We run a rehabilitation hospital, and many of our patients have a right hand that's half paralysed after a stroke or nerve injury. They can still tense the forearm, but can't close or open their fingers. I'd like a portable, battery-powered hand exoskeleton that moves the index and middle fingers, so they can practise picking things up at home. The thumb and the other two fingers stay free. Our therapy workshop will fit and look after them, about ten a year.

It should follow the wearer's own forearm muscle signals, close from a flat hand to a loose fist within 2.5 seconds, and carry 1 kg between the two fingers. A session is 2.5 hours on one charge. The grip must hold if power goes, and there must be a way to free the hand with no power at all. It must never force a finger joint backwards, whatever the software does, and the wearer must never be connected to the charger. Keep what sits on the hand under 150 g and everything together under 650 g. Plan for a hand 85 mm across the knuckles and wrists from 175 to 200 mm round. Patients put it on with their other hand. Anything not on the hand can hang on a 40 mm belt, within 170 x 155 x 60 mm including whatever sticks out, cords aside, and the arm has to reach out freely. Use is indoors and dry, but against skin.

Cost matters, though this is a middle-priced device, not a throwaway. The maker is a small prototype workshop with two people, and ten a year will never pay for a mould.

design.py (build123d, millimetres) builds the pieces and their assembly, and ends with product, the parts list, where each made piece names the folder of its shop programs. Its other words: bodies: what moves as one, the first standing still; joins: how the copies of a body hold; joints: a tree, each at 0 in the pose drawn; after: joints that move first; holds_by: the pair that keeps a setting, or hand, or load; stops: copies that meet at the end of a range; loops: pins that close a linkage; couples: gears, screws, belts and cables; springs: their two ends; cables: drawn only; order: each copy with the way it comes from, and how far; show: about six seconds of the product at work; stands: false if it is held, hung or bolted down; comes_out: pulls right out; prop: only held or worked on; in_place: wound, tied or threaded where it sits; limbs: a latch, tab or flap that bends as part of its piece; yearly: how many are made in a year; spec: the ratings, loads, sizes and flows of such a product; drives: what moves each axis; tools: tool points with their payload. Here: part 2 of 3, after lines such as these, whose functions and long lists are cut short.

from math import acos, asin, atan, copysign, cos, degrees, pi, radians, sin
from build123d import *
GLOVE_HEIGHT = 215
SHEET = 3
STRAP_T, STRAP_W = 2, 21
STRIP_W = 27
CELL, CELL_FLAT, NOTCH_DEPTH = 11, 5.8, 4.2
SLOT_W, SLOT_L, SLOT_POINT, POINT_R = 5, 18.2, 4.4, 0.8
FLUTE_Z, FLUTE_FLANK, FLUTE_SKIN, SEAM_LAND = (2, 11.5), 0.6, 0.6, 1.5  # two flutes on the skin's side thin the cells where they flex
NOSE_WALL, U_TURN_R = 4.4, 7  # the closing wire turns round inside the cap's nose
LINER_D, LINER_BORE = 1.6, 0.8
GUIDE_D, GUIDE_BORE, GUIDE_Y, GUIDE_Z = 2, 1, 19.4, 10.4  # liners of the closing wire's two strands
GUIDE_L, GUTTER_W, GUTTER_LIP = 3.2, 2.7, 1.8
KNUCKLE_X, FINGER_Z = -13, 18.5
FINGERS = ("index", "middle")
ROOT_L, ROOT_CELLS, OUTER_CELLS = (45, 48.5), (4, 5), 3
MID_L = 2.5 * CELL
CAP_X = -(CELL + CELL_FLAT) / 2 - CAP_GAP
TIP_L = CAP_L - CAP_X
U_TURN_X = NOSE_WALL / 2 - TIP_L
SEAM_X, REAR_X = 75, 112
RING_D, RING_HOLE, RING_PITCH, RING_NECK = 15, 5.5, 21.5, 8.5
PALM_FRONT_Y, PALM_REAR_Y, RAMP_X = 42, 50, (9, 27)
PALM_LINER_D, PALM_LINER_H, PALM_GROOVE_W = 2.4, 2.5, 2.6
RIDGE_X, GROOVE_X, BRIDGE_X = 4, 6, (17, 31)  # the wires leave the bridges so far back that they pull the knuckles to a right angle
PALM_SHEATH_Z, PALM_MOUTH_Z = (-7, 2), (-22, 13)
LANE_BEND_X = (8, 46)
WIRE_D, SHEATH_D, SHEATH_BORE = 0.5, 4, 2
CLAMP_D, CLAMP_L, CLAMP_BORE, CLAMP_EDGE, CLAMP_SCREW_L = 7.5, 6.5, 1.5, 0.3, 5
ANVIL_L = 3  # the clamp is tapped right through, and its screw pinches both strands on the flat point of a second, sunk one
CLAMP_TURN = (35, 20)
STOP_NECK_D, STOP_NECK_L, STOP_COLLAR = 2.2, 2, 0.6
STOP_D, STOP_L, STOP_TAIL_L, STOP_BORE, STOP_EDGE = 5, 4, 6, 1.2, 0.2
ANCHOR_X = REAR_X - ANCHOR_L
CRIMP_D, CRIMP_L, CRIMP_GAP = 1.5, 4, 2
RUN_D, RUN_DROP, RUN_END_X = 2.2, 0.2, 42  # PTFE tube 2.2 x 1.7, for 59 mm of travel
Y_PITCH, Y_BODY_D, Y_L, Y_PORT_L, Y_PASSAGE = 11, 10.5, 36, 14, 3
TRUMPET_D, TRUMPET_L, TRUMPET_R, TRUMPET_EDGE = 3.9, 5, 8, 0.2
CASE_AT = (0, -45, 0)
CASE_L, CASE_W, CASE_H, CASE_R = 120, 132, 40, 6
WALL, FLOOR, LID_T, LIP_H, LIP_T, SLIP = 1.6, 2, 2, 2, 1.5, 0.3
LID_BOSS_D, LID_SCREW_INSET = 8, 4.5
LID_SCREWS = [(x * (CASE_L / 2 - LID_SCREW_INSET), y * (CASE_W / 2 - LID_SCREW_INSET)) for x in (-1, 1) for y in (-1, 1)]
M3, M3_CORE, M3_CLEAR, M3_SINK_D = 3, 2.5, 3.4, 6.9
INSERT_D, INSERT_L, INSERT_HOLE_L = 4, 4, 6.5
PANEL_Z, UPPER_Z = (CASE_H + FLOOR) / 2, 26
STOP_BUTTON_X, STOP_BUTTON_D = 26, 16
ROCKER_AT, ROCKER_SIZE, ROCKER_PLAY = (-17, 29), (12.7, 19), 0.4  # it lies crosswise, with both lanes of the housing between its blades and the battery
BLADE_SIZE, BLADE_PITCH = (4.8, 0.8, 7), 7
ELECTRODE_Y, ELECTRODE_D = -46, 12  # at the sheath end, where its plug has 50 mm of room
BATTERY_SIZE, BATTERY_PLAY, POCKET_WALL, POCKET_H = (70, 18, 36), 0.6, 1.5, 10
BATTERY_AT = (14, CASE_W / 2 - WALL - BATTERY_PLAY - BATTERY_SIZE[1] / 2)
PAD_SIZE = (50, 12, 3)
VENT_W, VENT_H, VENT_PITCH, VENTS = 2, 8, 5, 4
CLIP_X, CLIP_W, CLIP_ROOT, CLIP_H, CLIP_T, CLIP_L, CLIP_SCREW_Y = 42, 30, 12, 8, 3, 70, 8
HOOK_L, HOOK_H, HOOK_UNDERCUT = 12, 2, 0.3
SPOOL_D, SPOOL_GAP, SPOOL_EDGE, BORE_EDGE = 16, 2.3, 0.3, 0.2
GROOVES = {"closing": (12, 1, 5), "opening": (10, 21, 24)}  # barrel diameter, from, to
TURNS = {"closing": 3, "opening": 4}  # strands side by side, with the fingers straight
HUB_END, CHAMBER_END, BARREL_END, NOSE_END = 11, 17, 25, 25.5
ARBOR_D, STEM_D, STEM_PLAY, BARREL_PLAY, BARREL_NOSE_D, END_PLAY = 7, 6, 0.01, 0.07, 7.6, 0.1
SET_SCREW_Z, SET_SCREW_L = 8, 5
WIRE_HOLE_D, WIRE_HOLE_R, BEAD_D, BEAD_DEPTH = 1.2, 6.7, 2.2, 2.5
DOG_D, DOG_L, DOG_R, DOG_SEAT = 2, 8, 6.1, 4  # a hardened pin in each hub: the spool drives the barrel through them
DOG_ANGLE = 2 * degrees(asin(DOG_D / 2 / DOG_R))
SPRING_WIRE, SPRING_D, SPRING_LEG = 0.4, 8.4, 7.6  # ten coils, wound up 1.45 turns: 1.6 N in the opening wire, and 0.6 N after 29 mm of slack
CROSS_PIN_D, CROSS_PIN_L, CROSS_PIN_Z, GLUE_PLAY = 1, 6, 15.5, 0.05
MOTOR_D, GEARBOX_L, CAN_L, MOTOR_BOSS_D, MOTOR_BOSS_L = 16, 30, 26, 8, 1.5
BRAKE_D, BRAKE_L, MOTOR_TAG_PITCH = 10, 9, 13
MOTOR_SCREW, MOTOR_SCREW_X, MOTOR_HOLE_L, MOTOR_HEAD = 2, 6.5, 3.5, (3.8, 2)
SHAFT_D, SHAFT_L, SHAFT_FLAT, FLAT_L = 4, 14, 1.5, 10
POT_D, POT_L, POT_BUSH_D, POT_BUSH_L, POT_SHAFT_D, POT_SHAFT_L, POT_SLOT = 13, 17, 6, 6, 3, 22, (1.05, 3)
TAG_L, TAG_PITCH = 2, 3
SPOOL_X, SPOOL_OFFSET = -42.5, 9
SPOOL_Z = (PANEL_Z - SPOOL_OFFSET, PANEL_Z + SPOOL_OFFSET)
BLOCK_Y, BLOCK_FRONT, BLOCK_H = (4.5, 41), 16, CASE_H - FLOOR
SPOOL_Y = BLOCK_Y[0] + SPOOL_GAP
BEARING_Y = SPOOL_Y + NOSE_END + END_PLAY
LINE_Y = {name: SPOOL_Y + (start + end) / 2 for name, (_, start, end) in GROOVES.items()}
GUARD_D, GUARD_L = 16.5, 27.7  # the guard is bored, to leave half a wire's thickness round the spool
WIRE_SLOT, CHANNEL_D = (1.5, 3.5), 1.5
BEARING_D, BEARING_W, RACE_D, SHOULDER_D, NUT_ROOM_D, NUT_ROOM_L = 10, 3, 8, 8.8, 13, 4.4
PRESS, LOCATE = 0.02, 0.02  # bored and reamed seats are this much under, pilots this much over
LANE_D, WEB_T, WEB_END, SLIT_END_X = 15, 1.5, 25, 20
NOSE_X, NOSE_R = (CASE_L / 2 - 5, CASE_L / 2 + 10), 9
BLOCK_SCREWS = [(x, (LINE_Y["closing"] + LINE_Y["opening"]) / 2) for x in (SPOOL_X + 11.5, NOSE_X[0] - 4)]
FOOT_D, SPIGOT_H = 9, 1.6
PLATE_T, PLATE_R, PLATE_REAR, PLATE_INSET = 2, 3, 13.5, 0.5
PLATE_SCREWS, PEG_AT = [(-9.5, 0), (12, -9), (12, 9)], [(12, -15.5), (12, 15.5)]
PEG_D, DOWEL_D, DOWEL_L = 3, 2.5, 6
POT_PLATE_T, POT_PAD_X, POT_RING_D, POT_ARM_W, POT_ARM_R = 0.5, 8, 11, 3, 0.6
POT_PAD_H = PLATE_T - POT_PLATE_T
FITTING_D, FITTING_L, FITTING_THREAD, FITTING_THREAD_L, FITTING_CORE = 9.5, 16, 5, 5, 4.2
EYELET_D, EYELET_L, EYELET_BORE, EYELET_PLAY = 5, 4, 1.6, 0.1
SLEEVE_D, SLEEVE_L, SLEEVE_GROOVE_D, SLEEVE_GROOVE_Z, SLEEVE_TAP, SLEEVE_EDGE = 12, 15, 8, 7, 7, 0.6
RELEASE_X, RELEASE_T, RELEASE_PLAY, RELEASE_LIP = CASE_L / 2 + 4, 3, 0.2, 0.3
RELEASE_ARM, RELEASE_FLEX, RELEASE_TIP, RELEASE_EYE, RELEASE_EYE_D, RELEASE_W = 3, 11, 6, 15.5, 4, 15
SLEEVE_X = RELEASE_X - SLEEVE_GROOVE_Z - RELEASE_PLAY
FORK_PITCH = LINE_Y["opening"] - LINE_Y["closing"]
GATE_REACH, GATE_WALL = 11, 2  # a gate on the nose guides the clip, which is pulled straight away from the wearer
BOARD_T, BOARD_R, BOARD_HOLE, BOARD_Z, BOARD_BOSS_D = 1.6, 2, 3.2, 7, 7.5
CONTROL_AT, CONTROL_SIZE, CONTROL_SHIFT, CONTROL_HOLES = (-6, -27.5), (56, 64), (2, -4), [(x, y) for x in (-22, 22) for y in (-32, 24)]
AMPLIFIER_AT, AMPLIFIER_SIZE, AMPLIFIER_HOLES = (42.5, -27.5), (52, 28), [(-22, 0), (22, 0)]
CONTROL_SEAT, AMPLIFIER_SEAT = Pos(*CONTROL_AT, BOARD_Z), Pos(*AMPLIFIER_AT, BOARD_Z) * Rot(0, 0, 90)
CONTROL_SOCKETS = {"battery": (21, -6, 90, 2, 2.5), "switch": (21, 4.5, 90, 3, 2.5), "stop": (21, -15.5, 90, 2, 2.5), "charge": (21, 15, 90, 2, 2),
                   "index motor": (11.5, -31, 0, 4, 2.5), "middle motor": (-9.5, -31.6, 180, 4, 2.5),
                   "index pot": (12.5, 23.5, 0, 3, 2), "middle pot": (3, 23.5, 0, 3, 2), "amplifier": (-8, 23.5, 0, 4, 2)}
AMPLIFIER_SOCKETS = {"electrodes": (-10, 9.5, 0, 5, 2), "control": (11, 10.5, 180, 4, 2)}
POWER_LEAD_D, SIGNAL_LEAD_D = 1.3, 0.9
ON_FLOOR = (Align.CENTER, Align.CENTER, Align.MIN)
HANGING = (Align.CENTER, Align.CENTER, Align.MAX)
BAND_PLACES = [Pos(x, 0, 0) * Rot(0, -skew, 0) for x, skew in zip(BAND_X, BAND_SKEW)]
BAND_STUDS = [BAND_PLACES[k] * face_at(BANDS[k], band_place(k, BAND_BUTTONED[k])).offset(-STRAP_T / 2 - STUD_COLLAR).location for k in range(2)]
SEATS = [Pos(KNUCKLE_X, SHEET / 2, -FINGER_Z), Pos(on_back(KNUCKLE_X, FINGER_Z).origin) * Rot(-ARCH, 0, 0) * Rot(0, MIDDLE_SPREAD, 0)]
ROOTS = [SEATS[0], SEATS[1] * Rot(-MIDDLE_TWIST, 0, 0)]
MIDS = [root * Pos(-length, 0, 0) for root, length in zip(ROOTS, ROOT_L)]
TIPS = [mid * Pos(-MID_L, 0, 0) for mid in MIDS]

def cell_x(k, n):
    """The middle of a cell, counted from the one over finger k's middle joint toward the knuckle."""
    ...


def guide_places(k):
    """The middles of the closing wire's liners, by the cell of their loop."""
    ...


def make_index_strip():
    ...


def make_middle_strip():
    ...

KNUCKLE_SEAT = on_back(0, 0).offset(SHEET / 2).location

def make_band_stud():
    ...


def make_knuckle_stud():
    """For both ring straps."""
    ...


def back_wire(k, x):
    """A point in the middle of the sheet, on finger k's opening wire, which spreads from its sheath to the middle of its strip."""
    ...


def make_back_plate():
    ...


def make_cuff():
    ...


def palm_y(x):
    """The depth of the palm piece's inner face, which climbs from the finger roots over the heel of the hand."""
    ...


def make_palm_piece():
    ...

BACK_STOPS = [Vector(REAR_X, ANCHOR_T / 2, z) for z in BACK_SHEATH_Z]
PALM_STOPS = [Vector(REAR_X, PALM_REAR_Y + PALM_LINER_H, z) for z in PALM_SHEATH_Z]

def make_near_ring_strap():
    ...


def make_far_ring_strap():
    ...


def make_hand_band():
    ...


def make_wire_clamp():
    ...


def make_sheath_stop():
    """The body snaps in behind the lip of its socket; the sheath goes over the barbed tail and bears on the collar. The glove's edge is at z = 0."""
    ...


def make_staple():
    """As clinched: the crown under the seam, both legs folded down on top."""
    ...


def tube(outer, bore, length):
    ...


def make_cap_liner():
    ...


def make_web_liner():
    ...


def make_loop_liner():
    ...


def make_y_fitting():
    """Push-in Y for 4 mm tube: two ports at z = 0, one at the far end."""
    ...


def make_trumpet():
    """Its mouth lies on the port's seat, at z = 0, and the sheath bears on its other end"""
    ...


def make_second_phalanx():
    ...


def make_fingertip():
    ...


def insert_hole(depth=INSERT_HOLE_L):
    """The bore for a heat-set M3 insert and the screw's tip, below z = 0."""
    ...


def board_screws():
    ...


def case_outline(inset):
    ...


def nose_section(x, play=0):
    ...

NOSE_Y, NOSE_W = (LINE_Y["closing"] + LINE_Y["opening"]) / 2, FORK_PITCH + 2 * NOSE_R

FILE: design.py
def make_case():
    with BuildPart() as case:
        extrude(case_outline(0), amount=CASE_H)
        chamfer(case.faces().sort_by(Axis.Z)[0].edges(), 0.6)
        with BuildSketch(Plane.XY.offset(FLOOR)):
            add(case_outline(WALL))
            for x, y in LID_SCREWS:  # corner bosses
                with Locations((x + copysign(WALL, x), y + copysign(WALL, y))):
                    RectangleRounded(LID_BOSS_D + 2 * WALL, LID_BOSS_D + 2 * WALL, LID_BOSS_D / 2, mode=Mode.SUBTRACT)
        extrude(amount=CASE_H, mode=Mode.SUBTRACT)
        with BuildSketch(Plane.XY.offset(FLOOR)):  # battery pocket
            with Locations(BATTERY_AT):
                length, width = (size + 2 * BATTERY_PLAY for size in BATTERY_SIZE[:2])
                RectangleRounded(length + 2 * POCKET_WALL, width + 2 * POCKET_WALL, POCKET_WALL)
                Rectangle(length, width, mode=Mode.SUBTRACT)
        extrude(amount=POCKET_H)
        with Locations(*[(x, y, FLOOR) for x, y in BLOCK_SCREWS]):  # spigots that locate the spool housing
            Cone(FOOT_D / 2, FOOT_D / 2 - SLIP, SPIGOT_H, align=ON_FLOOR)
        with Locations(*[(x, y, FLOOR) for x, y in board_screws()]):
            Cylinder(BOARD_BOSS_D / 2, BOARD_Z - FLOOR, align=ON_FLOOR)
        with Locations(*[(x, y, BOARD_Z) for x, y in board_screws()]):
            add(insert_hole(INSERT_L + 1), mode=Mode.SUBTRACT)
        with Locations(*[(x, y, CASE_H) for x, y in LID_SCREWS]):
            add(insert_hole(), mode=Mode.SUBTRACT)
        with Locations(Plane.XY.rotated((180, 0, 0))), Locations(*[(x, -y) for x, y in BLOCK_SCREWS]):
            CounterSinkHole(M3_CLEAR / 2, M3_SINK_D / 2, FLOOR + SPIGOT_H, 90)
        with BuildSketch(Plane.YZ.offset(CASE_L / 2)):  # sheath end: the socket, main switch, and a notch through which the drive lifts out with its wires on
            with Locations((NOSE_Y, PANEL_Z - NOSE_R - SLIP)):
                RectangleRounded(NOSE_W + 2 * SLIP, CASE_H, NOSE_R + SLIP, align=(Align.CENTER, Align.MIN))
            with Locations((ELECTRODE_Y, UPPER_Z)):
                Circle((ELECTRODE_D + SLIP) / 2)
            with Locations(ROCKER_AT):
                Rectangle(*(size + ROCKER_PLAY for size in ROCKER_SIZE), rotation=90)
        extrude(amount=-WALL, mode=Mode.SUBTRACT)
        with BuildSketch(Plane.XZ.offset(CASE_W / 2)):  # motor side: the stop button, and vents behind the motors
            with Locations((STOP_BUTTON_X, UPPER_Z)):
                Circle((STOP_BUTTON_D + SLIP) / 2)
            with Locations((SPOOL_X, PANEL_Z)), GridLocations(VENT_PITCH, 2 * SPOOL_OFFSET, VENTS, 2):
                SlotOverall(VENT_H, VENT_W, rotation=90)
        extrude(amount=-WALL, mode=Mode.SUBTRACT)
    return case.part


def make_lid():
    with BuildPart() as lid:
        extrude(case_outline(0), amount=LID_T)
        chamfer(lid.faces().sort_by(Axis.Z)[-1].edges(), 0.6)
        with BuildSketch():  # the lip, broken at the corner bosses and the tongue
            add(case_outline(WALL + SLIP))
            add(case_outline(WALL + SLIP + LIP_T), mode=Mode.SUBTRACT)
            with Locations(*LID_SCREWS):
                Rectangle(LID_BOSS_D + 2, LID_BOSS_D + 2, mode=Mode.SUBTRACT)
            with Locations((CASE_L / 2, NOSE_Y)):
                Rectangle(LID_BOSS_D + 2, NOSE_W + 2, mode=Mode.SUBTRACT)
        extrude(amount=-LIP_H)
        with Locations((CASE_L / 2, NOSE_Y, 0)):  # the tongue that shuts the notch over the nose
            Box(WALL, NOSE_W, CASE_H - PANEL_Z - NOSE_R / 3, align=(Align.MAX, Align.CENTER, Align.MAX))
        with Locations((0, 0, -CASE_H)):
            add(extrude(nose_section(CASE_L / 2, SLIP), amount=-WALL, mode=Mode.PRIVATE), mode=Mode.SUBTRACT)
        with Locations(*LID_SCREWS, (CLIP_X, CLIP_SCREW_Y), (CLIP_X, -CLIP_SCREW_Y)):
            Hole(M3_CLEAR / 2)
    return lid.part


def make_belt_clip():
    """For a 40 mm belt. The undercut hook lies on the lid, and a belt thicker than the hook is high bends the arm, which then pinches it."""
    root, hook = CLIP_ROOT / 2, HOOK_L - CLIP_L
    with BuildPart() as clip:
        with BuildSketch(Plane.XZ) as profile:
            Polygon((root, 0), (root, CLIP_H), (-root, CLIP_H), (hook - 3, HOOK_H + CLIP_T), (-CLIP_L, CLIP_H), (-CLIP_L, CLIP_H - CLIP_T), (hook - 3, 0), (hook + HOOK_UNDERCUT, 0),
                    (hook, HOOK_H), (-root, CLIP_H - CLIP_T), (-root, 0), align=None)
            fillet(profile.vertices().filter_by_position(Axis.Y, HOOK_H + 0.5, CLIP_H), 0.8)
        extrude(amount=CLIP_W / 2, both=True)
        with Locations(Plane.XY.rotated((180, 0, 0))), Locations((0, CLIP_SCREW_Y), (0, -CLIP_SCREW_Y)):
            add(insert_hole(INSERT_L + 1), mode=Mode.SUBTRACT)
    return clip.part


def block_face(side, inset=0):
    """The housing's motor face (0) or potentiometer face (1), looking out, about the middle between the spools."""
    way = 2 * side - 1
    return Plane((SPOOL_X, BLOCK_Y[side] - way * inset, PANEL_Z), x_dir=(1, 0, 0), z_dir=(0, way, 0))


def on_line(line, x):
    """On the axis of a line's trunk, looking out of the case."""
    return Plane((x, LINE_Y[line], PANEL_Z), x_dir=(0, 1, 0), z_dir=(1, 0, 0))


def in_gate(x):
    """Between the two lines, with its x along the release clip."""
    return Plane((x, NOSE_Y, PANEL_Z), x_dir=(0, 0, 1), z_dir=(1, 0, 0))


def wire_run(line, k, x=None):
    """Where a wire leaves its barrel, or passes x, looking along it. Closing wires leave the spools' inner sides, opening wires the outer."""
    out, side, radius = 2 * k - 1, -1 if line == "closing" else 1, (GROOVES[line][0] + WIRE_D) / 2
    slope = atan((SPOOL_OFFSET + side * radius) / (SLEEVE_X - SPOOL_X))
    start = Vector(SPOOL_X + side * radius * sin(slope), LINE_Y[line], SPOOL_Z[k] + out * side * radius * cos(slope))
    return Plane(start, x_dir=(0, 1, 0), z_dir=(cos(slope), 0, -out * sin(slope))).offset(0 if x is None else (x - start.X) / cos(slope))


SPOOL_AXES = [(0, -SPOOL_OFFSET), (0, SPOOL_OFFSET)]


def make_spool_housing():
    """Its bores are the guards that keep slack wire in the grooves."""
    front, guard_wall = SPOOL_X + BLOCK_FRONT, BLOCK_H / 2 - SPOOL_OFFSET
    with BuildPart() as block:
        with BuildSketch(block_face(0)):
            Rectangle(BLOCK_FRONT, BLOCK_H, align=(Align.MIN, Align.CENTER))
            with Locations(*SPOOL_AXES):
                Circle(guard_wall)
        extrude(amount=BLOCK_Y[0] - BLOCK_Y[1])
        with BuildSketch(block_face(0)):  # the boss of the motor plate's rear screw
            SlotCenterPoint((PLATE_SCREWS[0][0] / 2, 0), (0, 0), 2 * INSERT_D)
        extrude(amount=-2 * INSERT_L)
        with Locations(block_face(1)), Locations((POT_PAD_X, 0)):  # the pad from which the potentiometers' plate stands free
            Box(BLOCK_FRONT - POT_PAD_X, BLOCK_H, POT_PAD_H, align=(Align.MIN, Align.CENTER, Align.MIN))
        with BuildSketch(Plane.YZ.offset(front)):  # the lanes bear the trunks' thrust, and guide the sleeves
            with Locations(*[(y, PANEL_Z) for y in LINE_Y.values()]):
                Circle(LANE_D / 2)
        extrude(amount=NOSE_X[0] - front)
        with Locations((front, NOSE_Y, PANEL_Z)):
            Box(WEB_END - front, FORK_PITCH, WEB_T, align=(Align.MIN, Align.CENTER, Align.CENTER))
        extrude(nose_section(NOSE_X[0]), amount=NOSE_X[1] - NOSE_X[0])
        with BuildSketch(in_gate(RELEASE_X - GATE_WALL)):
            with Locations((-GATE_REACH, 0)):
                RectangleRounded(GATE_REACH + NOSE_R + SLIP, FORK_PITCH + RELEASE_W + 2 * GATE_WALL, GATE_WALL / 2, align=(Align.MIN, Align.CENTER))
        extrude(amount=NOSE_X[1] - RELEASE_X + GATE_WALL)
        with Locations((*BLOCK_SCREWS[1], FLOOR + SPIGOT_H)):
            Cylinder(FOOT_D / 2, PANEL_Z - FLOOR - SPIGOT_H, align=ON_FLOOR)
        with Locations((*BLOCK_SCREWS[0], FLOOR)):
            Cone(FOOT_D / 2 + 2 * SLIP, FOOT_D / 2, SPIGOT_H, align=ON_FLOOR, mode=Mode.SUBTRACT)
        with Locations(*[Plane((x, y, FLOOR + SPIGOT_H), z_dir=(0, 0, -1)) for x, y in BLOCK_SCREWS]):
            add(insert_hole(INSERT_L + 1.5), mode=Mode.SUBTRACT)

        with Locations(block_face(0)), Locations(*SPOOL_AXES):
            CounterSinkHole(GUARD_D / 2, GUARD_D / 2 + 0.3, GUARD_L, 90)
            Hole((BEARING_D - PRESS) / 2, BEARING_Y + BEARING_W - BLOCK_Y[0])
        with Locations(block_face(0, GUARD_L)), Locations(*SPOOL_AXES):  # the bearing's lead-in
            Cone(BEARING_D / 2 - 0.1, BEARING_D / 2 + 0.3, 0.4, align=HANGING, mode=Mode.SUBTRACT)
        with BuildSketch(block_face(0)):  # room for the motor screws' heads
            with Locations(*SPOOL_AXES):
                SlotCenterToCenter(2 * MOTOR_SCREW_X, MOTOR_HEAD[0] + 4 * SLIP)
        extrude(amount=-MOTOR_HEAD[1] - SLIP, mode=Mode.SUBTRACT)
        with Locations(block_face(1)), Locations(*SPOOL_AXES):
            CounterBoreHole(SHOULDER_D / 2, NUT_ROOM_D / 2, NUT_ROOM_L, NUT_ROOM_L + BEARING_W)
        with Locations(block_face(0)), Locations(*PLATE_SCREWS):
            add(insert_hole(INSERT_L + 1), mode=Mode.SUBTRACT)
        with Locations(block_face(1, -POT_PAD_H)), Locations(*PLATE_SCREWS[1:]):
            add(insert_hole(), mode=Mode.SUBTRACT)
        with Locations(block_face(0)), Locations(*PEG_AT):
            CounterBoreHole(DOWEL_D / 2 - 0.1, (DOWEL_D - PRESS) / 2, DOWEL_L - PLATE_T + 0.4, DOWEL_L - PLATE_T + 1)
        with Locations(block_face(1, -POT_PAD_H)), Locations(*PEG_AT):
            add(peg())

        for line, (barrel, _, _) in GROOVES.items():  # each wire's slot, and the channel in which it lies while the wound spool goes in
            for k in range(2):
                with Locations(wire_run(line, k)):
                    Box(WIRE_SLOT[1], WIRE_SLOT[0], BLOCK_FRONT + 1, align=ON_FLOOR, mode=Mode.SUBTRACT)
                crossing = wire_run(line, k).offset(((GUARD_D / 2) ** 2 - ((barrel + WIRE_D) / 2) ** 2) ** 0.5).origin
                with Locations(Plane(crossing, z_dir=(0, 1, 0))):
                    Cylinder(CHANNEL_D / 2, LINE_Y[line] - BLOCK_Y[0], align=HANGING, mode=Mode.SUBTRACT)
            with Locations(on_line(line, NOSE_X[1])):
                CounterSinkHole(SLEEVE_D / 2 + SLIP, SLEEVE_D / 2 + SLIP + 0.5, NOSE_X[1] - front, 90)
        with Locations(on_line("opening", front)):  # the opening wires come into their lane from above and below
            Box(WIRE_SLOT[1], BLOCK_H, SLIT_END_X - front, align=ON_FLOOR, mode=Mode.SUBTRACT)
        with Locations(in_gate(RELEASE_X)), Locations((-GATE_REACH, 0)):  # the clip's slot
            Box(GATE_REACH + RELEASE_TIP + 1, FORK_PITCH + RELEASE_W + 2 * SLIP, RELEASE_T + SLIP, align=(Align.MIN, Align.CENTER, Align.MIN), mode=Mode.SUBTRACT)
    return block.part


def peg():
    with BuildPart() as pin:
        Cylinder(PEG_D / 2, PLATE_T, align=ON_FLOOR)
        chamfer(pin.faces().sort_by(Axis.Z)[-1].edges(), 0.4)
    return pin.part


def side_plate(holes):
    """Holes are (x, y, diameter)."""
    with BuildPart() as plate:
        with BuildSketch():
            with Locations((-PLATE_REAR, 0)):
                RectangleRounded(PLATE_REAR + BLOCK_FRONT - PLATE_INSET, BLOCK_H - 2 * PLATE_INSET, PLATE_R, align=(Align.MIN, Align.CENTER))
            for x, y, diameter in [*holes, *[(*at, M3_CLEAR) for at in PLATE_SCREWS]]:
                with Locations((x, y)):
                    Circle(diameter / 2, mode=Mode.SUBTRACT)
        extrude(amount=PLATE_T)
    return plate.part


MOTOR_HOLES = [(way * MOTOR_SCREW_X, y, MOTOR_SCREW + 0.2) for _, y in SPOOL_AXES for way in (-1, 1)]
MOTOR_PILOTS = [(*at, MOTOR_BOSS_D + LOCATE) for at in SPOOL_AXES] + [(*at, DOWEL_D + LOCATE) for at in PEG_AT]


def make_motor_plate():
    """Reamed pilots centre the motors on it, and two dowels centre it on the guards."""
    return side_plate(MOTOR_HOLES + MOTOR_PILOTS)


def make_pot_plate():
    """A spine on the housing's pad, and for each potentiometer a ring on a bent arm: stiff against turning, soft against tilting."""
    top, front, heel = BLOCK_H / 2 - PLATE_INSET, BLOCK_FRONT - PLATE_INSET, POT_ARM_W / 2
    with BuildPart() as plate:
        with BuildSketch() as flat:
            Polygon((front, 0), (front, top), (-heel, top), (-heel, SPOOL_OFFSET), (heel, SPOOL_OFFSET), (heel, top - POT_ARM_W), (POT_PAD_X, top - POT_ARM_W), (POT_PAD_X, 0), align=None)
            fillet(flat.vertices().filter_by_position(Axis.Y, top - POT_ARM_W, top), POT_ARM_R)
            with Locations(SPOOL_AXES[1]):
                Circle(POT_RING_D / 2)
            mirror(about=Plane.XZ)
            for places, diameter in ((SPOOL_AXES, POT_BUSH_D + 0.2), (PEG_AT, PEG_D + SLIP), (PLATE_SCREWS[1:], M3_CLEAR)):
                with Locations(*places):
                    Circle(diameter / 2, mode=Mode.SUBTRACT)
        extrude(amount=POT_PLATE_T)
    return plate.part


def groove_middle(name):
    return sum(GROOVES[name][1:]) / 2


def drum(steps, bore):
    """A turned body; steps are (diameter, z at which it ends), from z = 0."""
    with BuildPart() as body:
        for (diameter, end), start in zip(steps, [0, *[end for _, end in steps]]):
            with Locations((0, 0, start)):
                Cylinder(diameter / 2, end - start, align=ON_FLOOR)
        rims = body.edges().filter_by(GeomType.CIRCLE).group_by(SortBy.RADIUS)[-1].sort_by(Axis.Z)
        chamfer([rims[0], rims[-1]], SPOOL_EDGE)
        Hole(bore / 2)
        chamfer(body.edges().filter_by(GeomType.CIRCLE).sort_by(SortBy.RADIUS)[:2], BORE_EDGE)
    return body.part


SPOOL_L = NOSE_END + END_PLAY + BEARING_W
SPOOL_STEPS = [(SPOOL_D, GROOVES["closing"][1]), GROOVES["closing"][::2], (SPOOL_D, HUB_END), (ARBOR_D, CHAMBER_END), (STEM_D - STEM_PLAY, SPOOL_L)]
BARREL_STEPS = [(diameter, end - CHAMBER_END) for diameter, end in ((SPOOL_D, GROOVES["opening"][1]), GROOVES["opening"][::2], (SPOOL_D, BARREL_END), (BARREL_NOSE_D, NOSE_END))]


def make_spool():
    """Both ends of the closing wire pass from the groove to a crimped bead in the hub, opposite the set screw."""
    with BuildPart() as spool:
        add(drum(SPOOL_STEPS, SHAFT_D))
        chamfer(spool.faces().sort_by(Axis.Z)[-1].outer_wire().edges(), SPOOL_EDGE)
        with Locations(Plane((SPOOL_D / 2, 0, SET_SCREW_Z), z_dir=(1, 0, 0))):
            Hole(M3 / 2, SPOOL_D / 2)
        with Locations(Plane((-SPOOL_D / 2, 0, SET_SCREW_Z), z_dir=(-1, 0, 0))):
            Hole(BEAD_D / 2, BEAD_DEPTH)
        with Locations(Plane((-WIRE_HOLE_R, 0, 0), z_dir=(0, 0, -1))):
            Hole(WIRE_HOLE_D / 2, SET_SCREW_Z)
        with Locations((0, DOG_R, HUB_END)):
            CounterBoreHole(DOG_D / 2 - 0.1, (DOG_D - PRESS) / 2, DOG_SEAT, DOG_SEAT + 0.5)
        with Locations(Plane((ARBOR_D / 2, 0, CROSS_PIN_Z), z_dir=(1, 0, 0))):  # the pin that turns the potentiometer by its slot, without holding its shaft
            Hole((CROSS_PIN_D + GLUE_PLAY) / 2, ARBOR_D)
    return spool.part


def make_opening_barrel():
    """It turns on the spool's stem; the opening wire's bead lies in its hub, opposite the pin."""
    hub = BARREL_STEPS[0][1]
    with BuildPart() as barrel:
        add(drum(BARREL_STEPS, STEM_D + BARREL_PLAY))
        with Locations(Plane((0, DOG_R, 0), z_dir=(0, 0, -1))):
            Hole((DOG_D - PRESS) / 2, hub)
        with Locations(Plane((0, -DOG_R, 0), z_dir=(0, 0, -1))):
            CounterBoreHole(WIRE_HOLE_D / 2, BEAD_D / 2, BEAD_DEPTH, hub)
    return barrel.part


def make_release_sleeve():
    with BuildPart() as sleeve:
        Cylinder(SLEEVE_D / 2, SLEEVE_L, align=ON_FLOOR)
        chamfer(sleeve.edges().filter_by(GeomType.CIRCLE), SLEEVE_EDGE)
        with BuildSketch(Plane.XY.offset(SLEEVE_GROOVE_Z)):
            Circle(SLEEVE_D)
            Circle(SLEEVE_GROOVE_D / 2, mode=Mode.SUBTRACT)
        extrude(amount=RELEASE_T + RELEASE_PLAY, mode=Mode.SUBTRACT)
        with Locations((0, 0, SLEEVE_L)):
            CounterBoreHole(FITTING_CORE / 2, FITTING_THREAD / 2, SLEEVE_TAP)
        Cylinder((EYELET_D + EYELET_PLAY) / 2, EYELET_L, align=ON_FLOOR, mode=Mode.SUBTRACT)
    return sleeve.part


def make_release_clip():
    """Two forks that snap into the sleeves' grooves, on a yoke with an eye for the pull cord: greased, 20 N draws it when idle, about 60 N in the hardest grip."""
    seat, lip, waist = (SLEEVE_GROOVE_D + RELEASE_PLAY) / 2, SLEEVE_GROOVE_D / 2 - RELEASE_LIP, SLEEVE_GROOVE_D / 4
    outer, neck, yoke = RELEASE_W / 2, waist + RELEASE_ARM, RELEASE_EYE + RELEASE_EYE_D / 2 + RELEASE_ARM - RELEASE_FLEX
    with BuildSketch() as fork:
        Polygon((-RELEASE_EYE, 0), (-RELEASE_EYE, neck), (-outer, neck), (-seat, outer), (RELEASE_TIP, outer - RELEASE_LIP), (RELEASE_TIP, seat + 0.5), (seat - 1, lip), (0, lip), (0, 0), align=None)
        mirror(about=Plane.XZ)
        Circle(seat, mode=Mode.SUBTRACT)
        SlotCenterPoint(((waist - RELEASE_FLEX) / 2, 0), (0, 0), 2 * waist, mode=Mode.SUBTRACT)
    with BuildPart() as clip:
        with BuildSketch():
            with Locations((-RELEASE_FLEX, 0)):
                RectangleRounded(yoke, FORK_PITCH + 2 * neck, RELEASE_ARM, align=(Align.MAX, Align.CENTER))
            with GridLocations(1, FORK_PITCH, 1, 2):
                add(fork.sketch)
            with Locations((-RELEASE_EYE, 0)):
                Circle(RELEASE_EYE_D / 2, mode=Mode.SUBTRACT)
        extrude(amount=RELEASE_T)
    return clip.part


def make_battery_pad():
    with BuildPart() as pad:
        with BuildSketch():
            RectangleRounded(*PAD_SIZE[:2], 2)
        extrude(amount=PAD_SIZE[2])
    return pad.part


def bare_board(size, holes, shift=(0, 0)):
    with BuildPart() as board:
        with BuildSketch():
            with Locations(shift):
                RectangleRounded(*size, BOARD_R)
            with Locations(*holes):
                Circle(BOARD_HOLE / 2, mode=Mode.SUBTRACT)
        extrude(amount=BOARD_T)
    return board.part


def make_control_board():
    return bare_board(CONTROL_SIZE, CONTROL_HOLES, CONTROL_SHIFT)


def make_amplifier_board():
    return bare_board(AMPLIFIER_SIZE, AMPLIFIER_HOLES)


# ================================================================ Drive unit: bought pieces
# Motors, potentiometers and panel parts have their mounting face at z = 0.
def solder_tags(count, z, pitch=TAG_PITCH):
    with BuildPart() as tags:
        with Locations((0, 0, z)), GridLocations(1, pitch, 1, count):
            Box(0.5, 1.4, TAG_L, align=HANGING)
    return tags.part


def make_gearmotor():
    with BuildPart() as motor:
        Cylinder(MOTOR_D / 2, GEARBOX_L + CAN_L, align=HANGING)
        chamfer(motor.faces().sort_by(Axis.Z)[0].edges(), 0.5)
        Cylinder(MOTOR_BOSS_D / 2, MOTOR_BOSS_L, align=ON_FLOOR)
        chamfer(motor.faces().sort_by(Axis.Z)[-1].edges(), 0.3)
        with Locations((0, 0, MOTOR_BOSS_L)):
            Hole(SHAFT_D / 2 + 0.02, GEARBOX_L / 2)
        with Locations((MOTOR_SCREW_X, 0), (-MOTOR_SCREW_X, 0)):
            Hole(MOTOR_SCREW / 2, MOTOR_HOLE_L)
        add(solder_tags(2, -GEARBOX_L - CAN_L, MOTOR_TAG_PITCH))
    return motor.part


BRAKE_TAGS = Pos(0, 0, -GEARBOX_L - CAN_L - BRAKE_L / 2) * Rot(0, 90, 0)
BRAKE_TAG_DEPTH = BRAKE_D / 2 - 0.5


def make_motor_brake():
    """On the rotor's rear end: a spring applies it, and its coil lifts it."""
    with BuildPart() as brake:
        with Locations((0, 0, -GEARBOX_L - CAN_L)):
            Cylinder(BRAKE_D / 2, BRAKE_L, align=HANGING)
        chamfer(brake.faces().sort_by(Axis.Z)[0].edges(), 0.5)
        with Locations(BRAKE_TAGS):
            add(solder_tags(2, -BRAKE_TAG_DEPTH))
    return brake.part


def shaft(diameter, inside, length):
    with BuildPart() as rod:
        with Locations((0, 0, -inside)):
            Cylinder(diameter / 2, inside + length, align=ON_FLOOR)
        chamfer(rod.faces().sort_by(Axis.Z)[-1].edges(), 0.3)
    return rod.part


def make_motor_shaft():
    with BuildPart() as rod:
        add(shaft(SHAFT_D, GEARBOX_L / 2 - MOTOR_BOSS_L - 0.1, SHAFT_L))
        with Locations((SHAFT_FLAT, 0, SHAFT_L)):
            Box(SHAFT_D, SHAFT_D, FLAT_L, align=(Align.MIN, Align.CENTER, Align.MAX), mode=Mode.SUBTRACT)
    return rod.part


def make_potentiometer():
    with BuildPart() as pot:
        Cylinder(POT_D / 2, POT_L, align=HANGING)
        Cylinder(POT_BUSH_D / 2, POT_BUSH_L, align=ON_FLOOR)
        with Locations((0, 0, POT_BUSH_L)):
            Hole(POT_SHAFT_D / 2 + 0.02, POT_BUSH_L + POT_L / 2)
        add(solder_tags(3, -POT_L))
    return pot.part


def make_pot_shaft():
    with BuildPart() as rod:
        add(shaft(POT_SHAFT_D, POT_L / 2 - 0.3, POT_SHAFT_L))
        with Locations((0, 0, POT_SHAFT_L)):
            Box(2 * POT_SHAFT_D, *POT_SLOT, align=HANGING, mode=Mode.SUBTRACT)
    return rod.part


def make_bearing_inner():
    return tube(RACE_D, STEM_D, BEARING_W)


def make_bearing_outer():
    return tube(BEARING_D, RACE_D + 0.1, BEARING_W)


SPRING_L = CHAMBER_END - HUB_END - 2 * SLIP


def spring_legs(k):
    """Where the legs of finger k's spring bear on the spool's pin and on the barrel's."""
    return [(side * (2 * k - 1) * SPRING_WIRE / 2, DOG_R, z) for side, z in ((1, SPRING_WIRE), (-1, SPRING_L - SPRING_WIRE))]


def take_up_spring(k):
    """A torsion spring as fitted and wound up: its coils as a ring, and a leg at each end."""
    with BuildPart() as spring:
        add(tube(SPRING_D + SPRING_WIRE, SPRING_D - SPRING_WIRE, SPRING_L))
        with Locations(*[Plane((x, SPRING_D / 2, z), z_dir=(0, 1, 0)) for x, _, z in spring_legs(k)]):
            Cylinder(SPRING_WIRE / 2, SPRING_LEG - SPRING_D / 2, align=ON_FLOOR)
    return spring.part


def make_index_spring():
    return take_up_spring(0)


def make_middle_spring():
    return take_up_spring(1)


def make_eyelet():
    with BuildPart() as eyelet:
        add(tube(EYELET_D, EYELET_BORE, EYELET_L))
        fillet(eyelet.edges().filter_by(GeomType.CIRCLE).sort_by(SortBy.RADIUS)[:2], 1.2)
    return eyelet.part


def make_wire_stop():
    return tube(CRIMP_D, WIRE_D, CRIMP_L)


def wire_turns(name):
    """The turns that lie in a groove with the fingers straight."""
    barrel = GROOVES[name][0]
    return tube(barrel + 2 * WIRE_D, barrel, TURNS[name] * WIRE_D)


def make_closing_turns():
    return wire_turns("closing")


def make_opening_turns():
    return wire_turns("opening")


def make_tube_fitting():
    """Push-in fitting for 4 mm tube, M5, with a hexagon socket under the tube's seat."""
    with BuildPart() as fitting:
        Cylinder(FITTING_THREAD / 2, FITTING_THREAD_L, align=HANGING)
        Cylinder(FITTING_D / 2, FITTING_L - 3, align=ON_FLOOR)
        Cylinder(3.4, FITTING_L, align=ON_FLOOR)
        with Locations((0, 0, FITTING_L)):
            Cylinder(FITTING_D / 2 - 0.2, 1.4, align=HANGING)
            CounterBoreHole(SHEATH_BORE / 2, SHEATH_D / 2, FITTING_L - 3)
    return fitting.part


def make_battery():
    with BuildPart() as pack:
        Box(*BATTERY_SIZE, align=ON_FLOOR)
        fillet(pack.edges().filter_by(Axis.X), 3)
    return pack.part


STOP_BUTTON_L, ROCKER_L, ELECTRODE_L, ELECTRODE_TAGS = 20, 12, 12, (5, 3)


def make_stop_button():
    with BuildPart() as button:
        Cylinder(STOP_BUTTON_D / 2, STOP_BUTTON_L, align=HANGING)
        Cylinder(9.5, 2, align=ON_FLOOR)
        Cylinder(6, 9, align=ON_FLOOR)
        with Locations((0, 0, 9)):
            Cylinder(12, 7, align=ON_FLOOR)
        fillet(button.faces().sort_by(Axis.Z)[-1].edges(), 4)
        add(solder_tags(2, -STOP_BUTTON_L, TAG_PITCH))
    return button.part


def make_stop_button_ring():
    return tube(STOP_BUTTON_D + 4, STOP_BUTTON_D, 4)


def make_electrode_socket_ring():
    return tube(ELECTRODE_D + 6, ELECTRODE_D, 4)


def make_rocker_switch():
    width, height = ROCKER_SIZE
    with BuildPart() as switch:
        Box(width, height, ROCKER_L, align=HANGING)
        Box(15, 21, 2, align=ON_FLOOR)
        with BuildSketch(Plane.YZ):  # the rocker, and the catches behind the wall
            Polygon((-8, 2), (8, 2), (8, 5), (0, 3), (-8, 3), align=None)
            Polygon((-height / 2, -WALL - 5), (height / 2, -WALL - 5), (height / 2 + 0.7, -WALL), (-height / 2 - 0.7, -WALL), align=None)
        extrude(amount=5, both=True)
        with Locations((0, 0, -ROCKER_L)), GridLocations(1, BLADE_PITCH, 1, 3):
            Box(*BLADE_SIZE, align=HANGING)
    return switch.part


def make_electrode_socket():
    """Five of its tags are the electrodes', and two of the second row the charger's."""
    with BuildPart() as socket:
        Cylinder(ELECTRODE_D / 2, ELECTRODE_L, align=HANGING)
        Cylinder(7.5, 2, align=ON_FLOOR)
        Cylinder(ELECTRODE_D / 2, 7, align=ON_FLOOR)
        with Locations((0, 0, 7)):
            Hole(4.6, 8)
        for row, count in enumerate(ELECTRODE_TAGS):
            with Locations((-row * TAG_PITCH, 0)):
                add(solder_tags(count, -ELECTRODE_L, 2))
    return socket.part

def screw(d, length, head_d, head_h, key, sunk=False):
    """Button, pan or countersunk screw with its recess."""
    with BuildPart() as fastener:
        Cylinder(d / 2, length, align=HANGING)
        if sunk:
            Cone(d / 2, head_d / 2, head_h, align=HANGING)
        else:
            Cylinder(head_d / 2, head_h, align=ON_FLOOR)
            fillet(fastener.faces().sort_by(Axis.Z)[-1].edges(), 0.6 * head_h)
        with BuildSketch(Plane.XY.offset(0 if sunk else head_h)):
            RegularPolygon(key / 2, 6, major_radius=False)
        extrude(amount=-0.6 * head_h, mode=Mode.SUBTRACT)
    return fastener.part


def set_screw(length):
    """With a flat point."""
    with BuildPart() as fastener:
        Cylinder(M3 / 2, length, align=HANGING)
        chamfer(fastener.faces().sort_by(Axis.Z)[0].edges(), 0.5)
        with BuildSketch():
            RegularPolygon(0.75, 6, major_radius=False)
        extrude(amount=-2, mode=Mode.SUBTRACT)
    return fastener.part


def nut(thread, flats, height):
    with BuildPart() as fastener:
        with BuildSketch():
            RegularPolygon(flats / 2, 6, major_radius=False)
            Circle(thread / 2, mode=Mode.SUBTRACT)
        extrude(amount=height)
    return fastener.part


def make_insert():
    with BuildPart() as insert:
        Cylinder(INSERT_D / 2, INSERT_L, align=HANGING)
        Hole(M3 / 2)
    return insert.part


def dowel(diameter, length):
    with BuildPart() as pin:
        Cylinder(diameter / 2, length, align=ON_FLOOR)
        chamfer(pin.edges().filter_by(GeomType.CIRCLE), diameter / 10)
    return pin.part


# ================================================================ Places
GLOVE = Pos(0, 0, GLOVE_HEIGHT)
UNIT = Pos(CASE_AT)
ALONG_X, AGAINST_X = Rot(0, 90, 0), Rot(0, -90, 0)
UPSIDE_DOWN = Rot(180, 0, 0)
BACK_Y = GLOVE * Plane((218, -3, -4.5), x_dir=(0, 0, 1), z_dir=(1, 0, 0)).location
PALM_Y = GLOVE * Plane((174, 53, -112), x_dir=(1, 0, 0), z_dir=(0, 0, -1)).location


def facing(at, way, x_dir=(1, 0, 0)):
    """A place in the drive unit, with its z along way."""
    return UNIT * Plane(at, x_dir=x_dir, z_dir=way).location


def on_spool_axis(y, way):
    """For both spools; flats and set screws look away from the lanes."""
    return [facing((SPOOL_X, y, z), (0, way, 0), (-1, 0, 0)) for z in SPOOL_Z]


def on_panel(y, z, x_dir):
    return facing((CASE_L / 2, y, z), (1, 0, 0), x_dir)


MOTORS, POTS = on_spool_axis(BLOCK_Y[0] - PLATE_T, 1), on_spool_axis(BLOCK_Y[1] + PLATE_T, -1)
SPOOLS, BEARINGS = on_spool_axis(SPOOL_Y, 1), on_spool_axis(BEARING_Y, 1)
# The spools close in opposite senses; each barrel's pin lies against its spool's, on the side to which that one opens
BARRELS = [place * Pos(0, 0, CHAMBER_END) * Rot(0, 0, (1 - 2 * k) * DOG_ANGLE) for k, place in enumerate(SPOOLS)]
SPRINGS = [place * Pos(0, 0, HUB_END + SLIP) * Rot(0, 0, (0.5 - k) * DOG_ANGLE) for k, place in enumerate(SPOOLS)]
DOGS = [place * Pos(0, DOG_R, HUB_END - DOG_SEAT) for place in SPOOLS] + [place * Pos(0, DOG_R, DOG_SEAT - DOG_L) for place in BARRELS]
FACES = [UNIT * block_face(0).location, UNIT * block_face(1, -POT_PAD_H).location]
RELEASE = UNIT * in_gate(RELEASE_X).location
SLEEVES = {line: UNIT * on_line(line, SLEEVE_X).location for line in GROOVES}
FITTINGS = {line: sleeve * Pos(0, 0, SLEEVE_L) for line, sleeve in SLEEVES.items()}
ELECTRODES, ROCKER = on_panel(ELECTRODE_Y, UPPER_Z, (0, 0, -1)), on_panel(*ROCKER_AT, (0, 0, 1))
STOP_BUTTON = facing((STOP_BUTTON_X, -CASE_W / 2, UPPER_Z), (0, -1, 0), (-1, 0, 0))
CONTROL, AMPLIFIER = UNIT * CONTROL_SEAT, UNIT * AMPLIFIER_SEAT
CLAMPS = [GLOVE * tip * Pos(-TIP_L, 0, 0) * AGAINST_X * Rot(0, 0, 180 - turn) for tip, turn in zip(TIPS, CLAMP_TURN)]
WEB_LINERS = [GLOVE * ROOTS[k] * Pos(cell_x(k, n) - CELL / 2, 0, 0) * ALONG_X for k in range(2) for n in (3, 2, 1, 0, -1)]
LOOP_LINERS = [GLOVE * ROOTS[k] * Pos(x, GUIDE_Y, side * GUIDE_Z) * ALONG_X for k in range(2) for x in guide_places(k).values() for side in (-1, 1)]
Y_SEATS = [Pos(-Y_PITCH / 2, 0, Y_PORT_L), Pos(Y_PITCH / 2, 0, Y_PORT_L), Pos(0, 0, Y_L - Y_PORT_L) * UPSIDE_DOWN]  # both branches' and the trunk's, looking in
MOTOR_SEATS = [place * Pos(way * MOTOR_SCREW_X, 0, PLATE_T) for place in MOTORS for way in (-1, 1)]
PLATE_SEATS, POT_SEATS = [FACES[0] * Pos(*at) for at in PLATE_SCREWS], [FACES[1] * Pos(*at) for at in PLATE_SCREWS[1:]]
BLOCK_SEATS = [facing((x, y, FLOOR + SPIGOT_H), (0, 0, -1)) for x, y in BLOCK_SCREWS]
BOARD_SEATS = [UNIT * Pos(x, y, BOARD_Z) for x, y in board_screws()]
LID_SEATS = [UNIT * Pos(x, y, CASE_H) for x, y in LID_SCREWS]
CLIP_SEATS = [facing((CLIP_X, way * CLIP_SCREW_Y, CASE_H + LID_T), (0, 0, -1)) for way in (-1, 1)]


# ================================================================ Wires, sheaths and leads
# A route is a list of (body, point) or (body, point, direction).
def spot(place, x=0, y=0, z=0):
    return (place * Pos(x, y, z)).position


def way_of(place, x=0, y=0, z=1):
    return spot(place, x, y, z) - spot(place)


def cable(d, finish, route):
    """Where no direction is given, the cable runs smoothly between its neighbours."""
    through = []
    for k, (body, point, *given) in enumerate(route):
        steps = [(route[n + 1][1] - route[n][1]).normalized() for n in (k - 1, k) if 0 <= n < len(route) - 1]
        direction = Vector(given[0]) if given else sum(steps, Vector())
        through.append([body, [round(v, 2) for v in point], [round(v, 3) for v in direction.normalized()]])
    return {"d": d, "finish": finish, "through": through}


def fixed(place, points):
    return [("frame", spot(place, *point)) for point in points]


def backward(route):
    return [(body, point, *[-Vector(way) for way in given]) for body, point, *given in route[::-1]]


def link_names(k):
    return [f"{FINGERS[k]} {link}" for link in ("root", "mid", "tip")]


# Each pair of branches joins in a Y, and one trunk goes on to the drive unit
Y_FITTINGS = {"opening": BACK_Y, "closing": PALM_Y}
STOPS = {"opening": BACK_STOPS, "closing": PALM_STOPS}
BRANCHES = {"opening": [[(143, 0.5, -14.5), (173, -1.5, -14), (197, -3, -11)], [(136, 1, -5), (166, -1.5, -6.5), (196, -3, -2.5)]],
            "closing": [[(134, 53, -14), (148, 53, -32), (158, 53, -53), (164, 53, -74), (167, 53, -98)], [(137, 53, -7), (153, 53, -28), (165, 53, -51), (175, 53, -72), (180, 53, -96)]]}


def coil(x, y, radius, start, low, high):
    """One loose turn on the floor, clockwise from an angle, rising from low to high."""
    return [(x + radius * cos(radians(start - a)), y + radius * sin(radians(start - a)), low + (high - low) * a / 360) for a in range(0, 361, 45)]


# Each line is 1.1 m long, to go from the belt over the shoulder and down the arm; here the spare length lies coiled
TRUNKS = {"opening": [(305, 0, 185), (328, 20, 115), (328, 45, 50), *coil(230, 52, 72, -45, 20, 10), (225, -17, 12), (150, -16, 19)],
          "closing": [(188, 60, 38), (232, 70, 28), (285, 55, 12), *coil(222, 32, 76, -22, 3, 7), (255, -36, 8), (205, -43, 10), (150, -36, 18)]}


def branch(line, k):
    """From its trumpet in the Y, and straight over the sheath stop's barb to the collar."""
    seat = Y_FITTINGS[line] * Y_SEATS[k]
    on_barb = [("frame", spot(GLOVE, *STOPS[line][k]) + Vector(STOP_NECK_L / 2 + STOP_COLLAR + along, 0, 0), (1, 0, 0)) for along in (0, STOP_TAIL_L)]
    return backward([*on_barb, *fixed(GLOVE, BRANCHES[line][k]), *[("frame", spot(seat, z=-depth), way_of(seat)) for depth in (Y_PORT_L, TRUMPET_L)]])


def trunk(line):
    """From the drive unit to its trumpet in the Y."""
    y, fitting = Y_FITTINGS[line], FITTINGS[line]
    return backward([*[("frame", spot(y, z=z), way_of(y)) for z in (Y_L - Y_PORT_L + TRUMPET_L, Y_L)], *fixed(Pos(), TRUNKS[line]),
                     *[(f"{line} sleeve", spot(fitting, z=z), (-1, 0, 0)) for z in (FITTING_L, 3)]])


def through_y(line, k):
    """Straight from the mouth of the trunk's trumpet to that of the branch's, and tangent to both."""
    y, side, aside = Y_FITTINGS[line], 2 * k - 1, (Y_PASSAGE - WIRE_D) / 2
    ends = spot(y, side * aside, 0, Y_L - Y_PORT_L), spot(y, side * (Y_PITCH / 2 - aside), 0, Y_PORT_L)
    return [("frame", end, ends[1] - ends[0]) for end in ends]


def from_spool(line, k):
    """From its barrel through the slot in the block, along its lane to the eyelet, and through the sheaths."""
    bodies = f"{FINGERS[k]} {'spool' if line == 'closing' else 'barrel'}", "frame", f"{line} sleeve"
    places = [UNIT * wire_run(line, k, x).location for x in (None, SPOOL_X + BLOCK_FRONT, SLEEVE_X)]
    return [*[(on, spot(place), way_of(place)) for on, place in zip(bodies, places)], *trunk(line), *through_y(line, k), *branch(line, k)]


def behind_stop(stop):
    """From a stop's body through the floor of its socket."""
    return [("frame", spot(GLOVE, x, stop.Y, stop.Z), (-1, 0, 0)) for x in (REAR_X - STOP_NECK_L / 2 - STOP_L, ANCHOR_X)]


def crimp_run(k):
    """The wide liner in cuff and plate."""
    return behind_stop(BACK_STOPS[k]) + fixed(GLOVE, [back_wire(k, x) + Vector(0, RUN_DROP, 0) for x in (ANCHOR_X - 11, SEAM_X + 8, SEAM_X, RUN_END_X)])


def back_lane(k):
    """The thin liner, on from the wide one and over the knuckle into the strip."""
    return [*fixed(GLOVE, [back_wire(k, x) for x in (RUN_END_X - 1, 15, KNUCKLE_X + 1)]), *on_link(k, 0, [(-3, 0, 0), (cell_x(k, 3) + SLOT_W / 2, 0, 0)])]


def palm_lane(k):
    """Along its groove and over the bridge, then out on the skin's side, clear of the ring strap."""
    def at(x, y):
        share = min(max((LANE_BEND_X[1] - x) / (LANE_BEND_X[1] - LANE_BEND_X[0]), 0), 1)
        return x, y, PALM_SHEATH_Z[k] + (PALM_MOUTH_Z[k] - PALM_SHEATH_Z[k]) * share

    laid = [at(x, palm_y(x) + PALM_LINER_H) for x in (LANE_BEND_X[1] + 12, LANE_BEND_X[1] - 8, BRIDGE_X[1], RAMP_X[1] - 4, BRIDGE_X[0])]
    return behind_stop(PALM_STOPS[k]) + fixed(GLOVE, [*laid, at(RING_NECK / 2, PALM_FRONT_Y - STRAP_T - PALM_LINER_D / 2 - 0.3)])


def on_link(k, n, points):
    place = GLOVE * (ROOTS, MIDS, TIPS)[n][k]
    return [(link_names(k)[n], spot(place, *point), way_of(place, -1, 0, 0)) for point in points]


def opening_wire(k):
    return [*from_spool("opening", k), *crimp_run(k), *back_lane(k), *on_link(k, 0, [(3 - ROOT_L[k], 0, 0)]),
            *on_link(k, 1, [(-3, 0, 0), (3 - MID_L, 0, 0)]), *on_link(k, 2, [(-3, 0, 0), (-TIP_L - CLAMP_L, 0, 0)])]


def in_cap(k, side):
    """From the cap's mouth along one lower corner, to the middle of its nose."""
    z, tip = side * GUIDE_Z, GLOVE * TIPS[k]
    return [*on_link(k, 2, [(x, GUIDE_Y, z) for x in (CAP_X, U_TURN_X + U_TURN_R)]),
            *[(link_names(k)[2], spot(tip, U_TURN_X, GUIDE_Y, across), way_of(tip, 0, 0, -side)) for across in (z - side * U_TURN_R, 0)]]


def closing_strand(k, side):
    """Half of the closing wire: through its two liners and the cap, where it meets the other half."""
    guides = [point for n, x in enumerate(guide_places(k).values()) for point in on_link(k, n, [(x + n * ROOT_L[k] + way * GUIDE_L / 2, GUIDE_Y, side * GUIDE_Z) for way in (1, -1)])]
    return [*from_spool("closing", k), *palm_lane(k), *guides, *in_cap(k, side)]


# Each opening wire is doubled back through its clamp; loops and tails are left untrimmed
TAILS = [(0, [(-133, -4, -25), (-136, -5, -41), (-132, -6, -51), (-119, -6, -58), (-108, -6, -53), (-104, -6, -39), (-110, -5, -28), (-123, -5, -23)]),
         (0, [(-133, 1, -27), (-142, -2, -40), (-153, -4, -45), (-164, -4, -42), (-161, -4, -35)]),
         (1, [(-136, 3, 23), (-143, 3, 8), (-143, 3, -6), (-137, -2, -21), (-125, -8, -38), (-110, -9, -44), (-97, -9, -45)]),
         (1, [(-135, 0, 28), (-129, -3, 31), (-123, -3, 32), (-115, -4, 26), (-116, -6, 21), (-126, -6, 21)]),
         (1, [(-136, 2, 29), (-141, -3, 36)])]
SLACK_LOOP = [(-34, 21, -32), (-34, 18, -43), (-28, 27, -51), (-25, 35, -43), (-29, 25, -32)]


def tail(k, points):
    tip = link_names(k)[2]
    return [(tip, spot(CLAMPS[k], z=CLAMP_L - 1), way_of(CLAMPS[k])), *[(tip, spot(GLOVE, *point)) for point in points]]


def socket_pins(board, socket):
    x, y, angle, count, pitch = socket
    return [spot(board * Pos(x, y, BOARD_T) * Rot(0, 0, angle), (n - (count - 1) / 2) * pitch) for n in range(count)]


def tag_ends(place, count, depth, pitch=TAG_PITCH, row=0):
    return [spot(place, -row * TAG_PITCH, (n - (count - 1) / 2) * pitch, -depth - TAG_L / 2) for n in range(count)]


def leads(d, ends, way, via, pins, rise=9, lay=1):
    """One lead from each end to its pin of a keyed JST socket; between, they lie one above the other, the first lowest (lay 1) or on top (-1)."""
    colours = ("red", "black", "white", "blue", "green")
    return [cable(d, f"{colour} plastic", [("frame", end, way), *fixed(UNIT * Pos(0, 0, lay * (n - (len(pins) - 1) / 2) * d * 1.1), via),
                                           ("frame", pin + Vector(0, 0, rise), (0, 0, -1)), ("frame", pin, (0, 0, -1))])
            for n, (end, pin, colour) in enumerate(zip(ends, pins, colours))]


def harness():
    pins = {name: socket_pins(CONTROL, socket) for name, socket in CONTROL_SOCKETS.items()}
    amplifier = {name: socket_pins(AMPLIFIER, socket) for name, socket in AMPLIFIER_SOCKETS.items()}
    cell_ends = [spot(UNIT, x, BATTERY_AT[1] - BATTERY_SIZE[1] / 2, 33) for x in (34, 36.4)]
    # Plus on a motor's marked tag, the upper one, turns it clockwise as seen from its shaft. That closes the index finger; the middle finger's spool closes the other way, so its motor's leads are crossed at the tags
    motor_ends = [tag_ends(place, 2, GEARBOX_L + CAN_L, MOTOR_TAG_PITCH)[::sense] + tag_ends(place * BRAKE_TAGS, 2, BRAKE_TAG_DEPTH) for place, sense in zip(MOTORS, (1, -1))]
    ahead, rear, inward, up = (1, 0, 0), (-1, 0, 0), (0, 1, 0), (0, 0, 1)
    return [*leads(POWER_LEAD_D, cell_ends, (0, -1, 0), [(33, 28, 34), (28, 3, 34), (20, -24, 32)], pins["battery"], 11),
            *leads(POWER_LEAD_D, tag_ends(ROCKER, 3, ROCKER_L + BLADE_SIZE[2] - TAG_L, BLADE_PITCH), rear, [(25, -19, 26)], pins["switch"], 11),  # soldered, under heat-shrink sleeves
            *leads(POWER_LEAD_D, tag_ends(STOP_BUTTON, 2, STOP_BUTTON_L), inward, [(21, -37, 25)], pins["stop"], lay=-1),
            *leads(SIGNAL_LEAD_D, tag_ends(ELECTRODES, 2, ELECTRODE_L, 4, 1), rear, [(30, -41, 34), (13, -28, 36), (13, -16, 26)], pins["charge"]),
            *leads(POWER_LEAD_D, motor_ends[0], ahead, [(-32, -58, 15), (-24, -61.5, 24), (-6, -61.5, 28)], pins["index motor"]),
            *leads(POWER_LEAD_D, motor_ends[1], ahead, [(-31, -57, 31), (-22, -55.5, 29)], pins["middle motor"], lay=-1),
            *leads(SIGNAL_LEAD_D, tag_ends(POTS[0], 3, POT_L), ahead, [(-33, 59, 14), (-30.5, 49, 19), (-24, 43.5, 22), (-5, 40, 30), (5, 28, 35), (6, 3, 33)], pins["index pot"]),
            *leads(SIGNAL_LEAD_D, tag_ends(POTS[1], 3, POT_L), ahead, [(-33, 59, 30), (-30.5, 49, 31), (-24, 43.5, 33), (-10, 38, 36), (-4, 25, 36.5), (-4, 3, 33)], pins["middle pot"]),
            *leads(SIGNAL_LEAD_D, amplifier["control"], up, [(30, -13, 19), (20, -7, 22), (8, -10, 23), (-10, -9, 23)], pins["amplifier"], 7),
            *leads(SIGNAL_LEAD_D, tag_ends(ELECTRODES, 5, ELECTRODE_L, 2), rear, [(40, -42, 21)], amplifier["electrodes"], 7)]


PULL_CORD = [(0, 0, 1.5), (-1, 1, 7), (-3.5, 8, 17), (-4, 24, 36), (-4, 44, 40), (-4, 44, 20), (-3.5, 29, 6), (-2.5, 19, -2), (0, 3, -2.3), (0, 0.4, -1), (0, 0, 1.5)]  # a loop for two fingers, from the clip's eye


def stretched_cells(k):
    bodies, d, edge = ["frame", *link_names(k)], SHEET - 0.2, (STRIP_W - SHEET) / 2
    seams = ((SEATS[k], (edge, edge - d)), (MIDS[k], (edge, edge - d / 2)), (TIPS[k], (edge - NOTCH_DEPTH, edge - NOTCH_DEPTH - d)))
    return [cable(d, CREAM, [(bodies[n + ahead], spot(GLOVE * seam, (0.5 - ahead) * SEAM_LAND, 0, side * z), way_of(seam, -1, 0, 0)) for ahead in (0, 1)])
            for n, (seam, across) in enumerate(seams) for z in across for side in (-1, 1)]


def tendons():
    steel, ptfe = "stainless steel", "white plastic"
    binding = [("frame", (spot(GLOVE, *a) + spot(GLOVE, *b)) / 2) for a, b in zip(*BRANCHES["closing"])][:3]
    return [*[cable(WIRE_D, steel, opening_wire(k)) for k in range(2)],
            *[cable(WIRE_D, steel, closing_strand(k, side)) for k in range(2) for side in (-1, 1)],
            *[cable(WIRE_D, steel, tail(k, points)) for k, points in TAILS], cable(WIRE_D, steel, [("index root", spot(GLOVE, *point)) for point in SLACK_LOOP]),
            *[cable(d, ptfe, lane_of(k)) for d, lane_of in ((RUN_D, crimp_run), (LINER_D, back_lane), (PALM_LINER_D, palm_lane)) for k in range(2)],
            *[cable(GUIDE_D, ptfe, in_cap(k, -1)[:-1] + backward(in_cap(k, 1))) for k in range(2)],  # drawn into the cap warm, on its wire
            *[cable(SHEATH_D, ptfe, branch(line, k)) for line in GROOVES for k in range(2)],
            *[cable(SHEATH_D, "black plastic", trunk(line)) for line in GROOVES],  # PTFE-lined steel coil: a trunk bears both fingers' pull, 200 N
            cable(2.5, "red fabric", [("release clip", spot(RELEASE * Pos(-RELEASE_EYE, 0, 0), *point)) for point in PULL_CORD]),
            cable(11, "#9a8f80 plastic", binding)]  # tape round the palm-side branches


if __name__ == "__main__":
    second_phalanx, fingertip = make_second_phalanx(), make_fingertip()
    clamp, stop, staple, y_fitting, cap_liner = make_wire_clamp(), make_sheath_stop(), make_staple(), make_y_fitting(), make_cap_liner()
    band_stud, web_liner, loop_liner, trumpet = make_band_stud(), make_web_liner(), make_loop_liner(), make_trumpet()
    motor, motor_shaft, brake, pot, pot_shaft = make_gearmotor(), make_motor_shaft(), make_motor_brake(), make_potentiometer(), make_pot_shaft()
    spool, barrel, wire_stop, sleeve, eyelet = make_spool(), make_opening_barrel(), make_wire_stop(), make_release_sleeve(), make_eyelet()
    inner, outer, closing_turns, opening_turns = make_bearing_inner(), make_bearing_outer(), make_closing_turns(), make_opening_turns()
    insert, fitting, pot_nut = make_insert(), make_tube_fitting(), nut(POT_BUSH_D, 10, 3)
    dog, cross_pin, plate_dowel = dowel(DOG_D, DOG_L), dowel(CROSS_PIN_D, CROSS_PIN_L), dowel(DOWEL_D, DOWEL_L)
    clamp_screw, anvil_screw, spool_screw = set_screw(CLAMP_SCREW_L), set_screw(ANVIL_L), set_screw(SET_SCREW_L)
    motor_screw, short_screw, sunk_screw = screw(MOTOR_SCREW, 5, *MOTOR_HEAD, 1.5), screw(M3, 6, 5.7, 1.65, 2), screw(M3, 8, 6.72, 1.86, 2, True)
    assembly = Compound(children=[
        GLOVE * make_back_plate(),  # Back plate-1
        GLOVE * make_cuff(),  # Cuff-1
        *[GLOVE * place * band_stud for place in BAND_STUDS],  # Band stud
        GLOVE * make_palm_piece(),  # Palm piece-1
        GLOVE * ROOTS[0] * make_index_strip(),  # Index strip-1
        GLOVE * ROOTS[1] * make_middle_strip(),  # Middle strip-1
        GLOVE * KNUCKLE_SEAT * make_knuckle_stud(),  # Knuckle stud-1
        GLOVE * make_near_ring_strap(),  # Near ring strap-1
        GLOVE * make_far_ring_strap(),  # Far ring strap-1
        GLOVE * BAND_PLACES[0] * make_hand_band(),  # Hand band-1
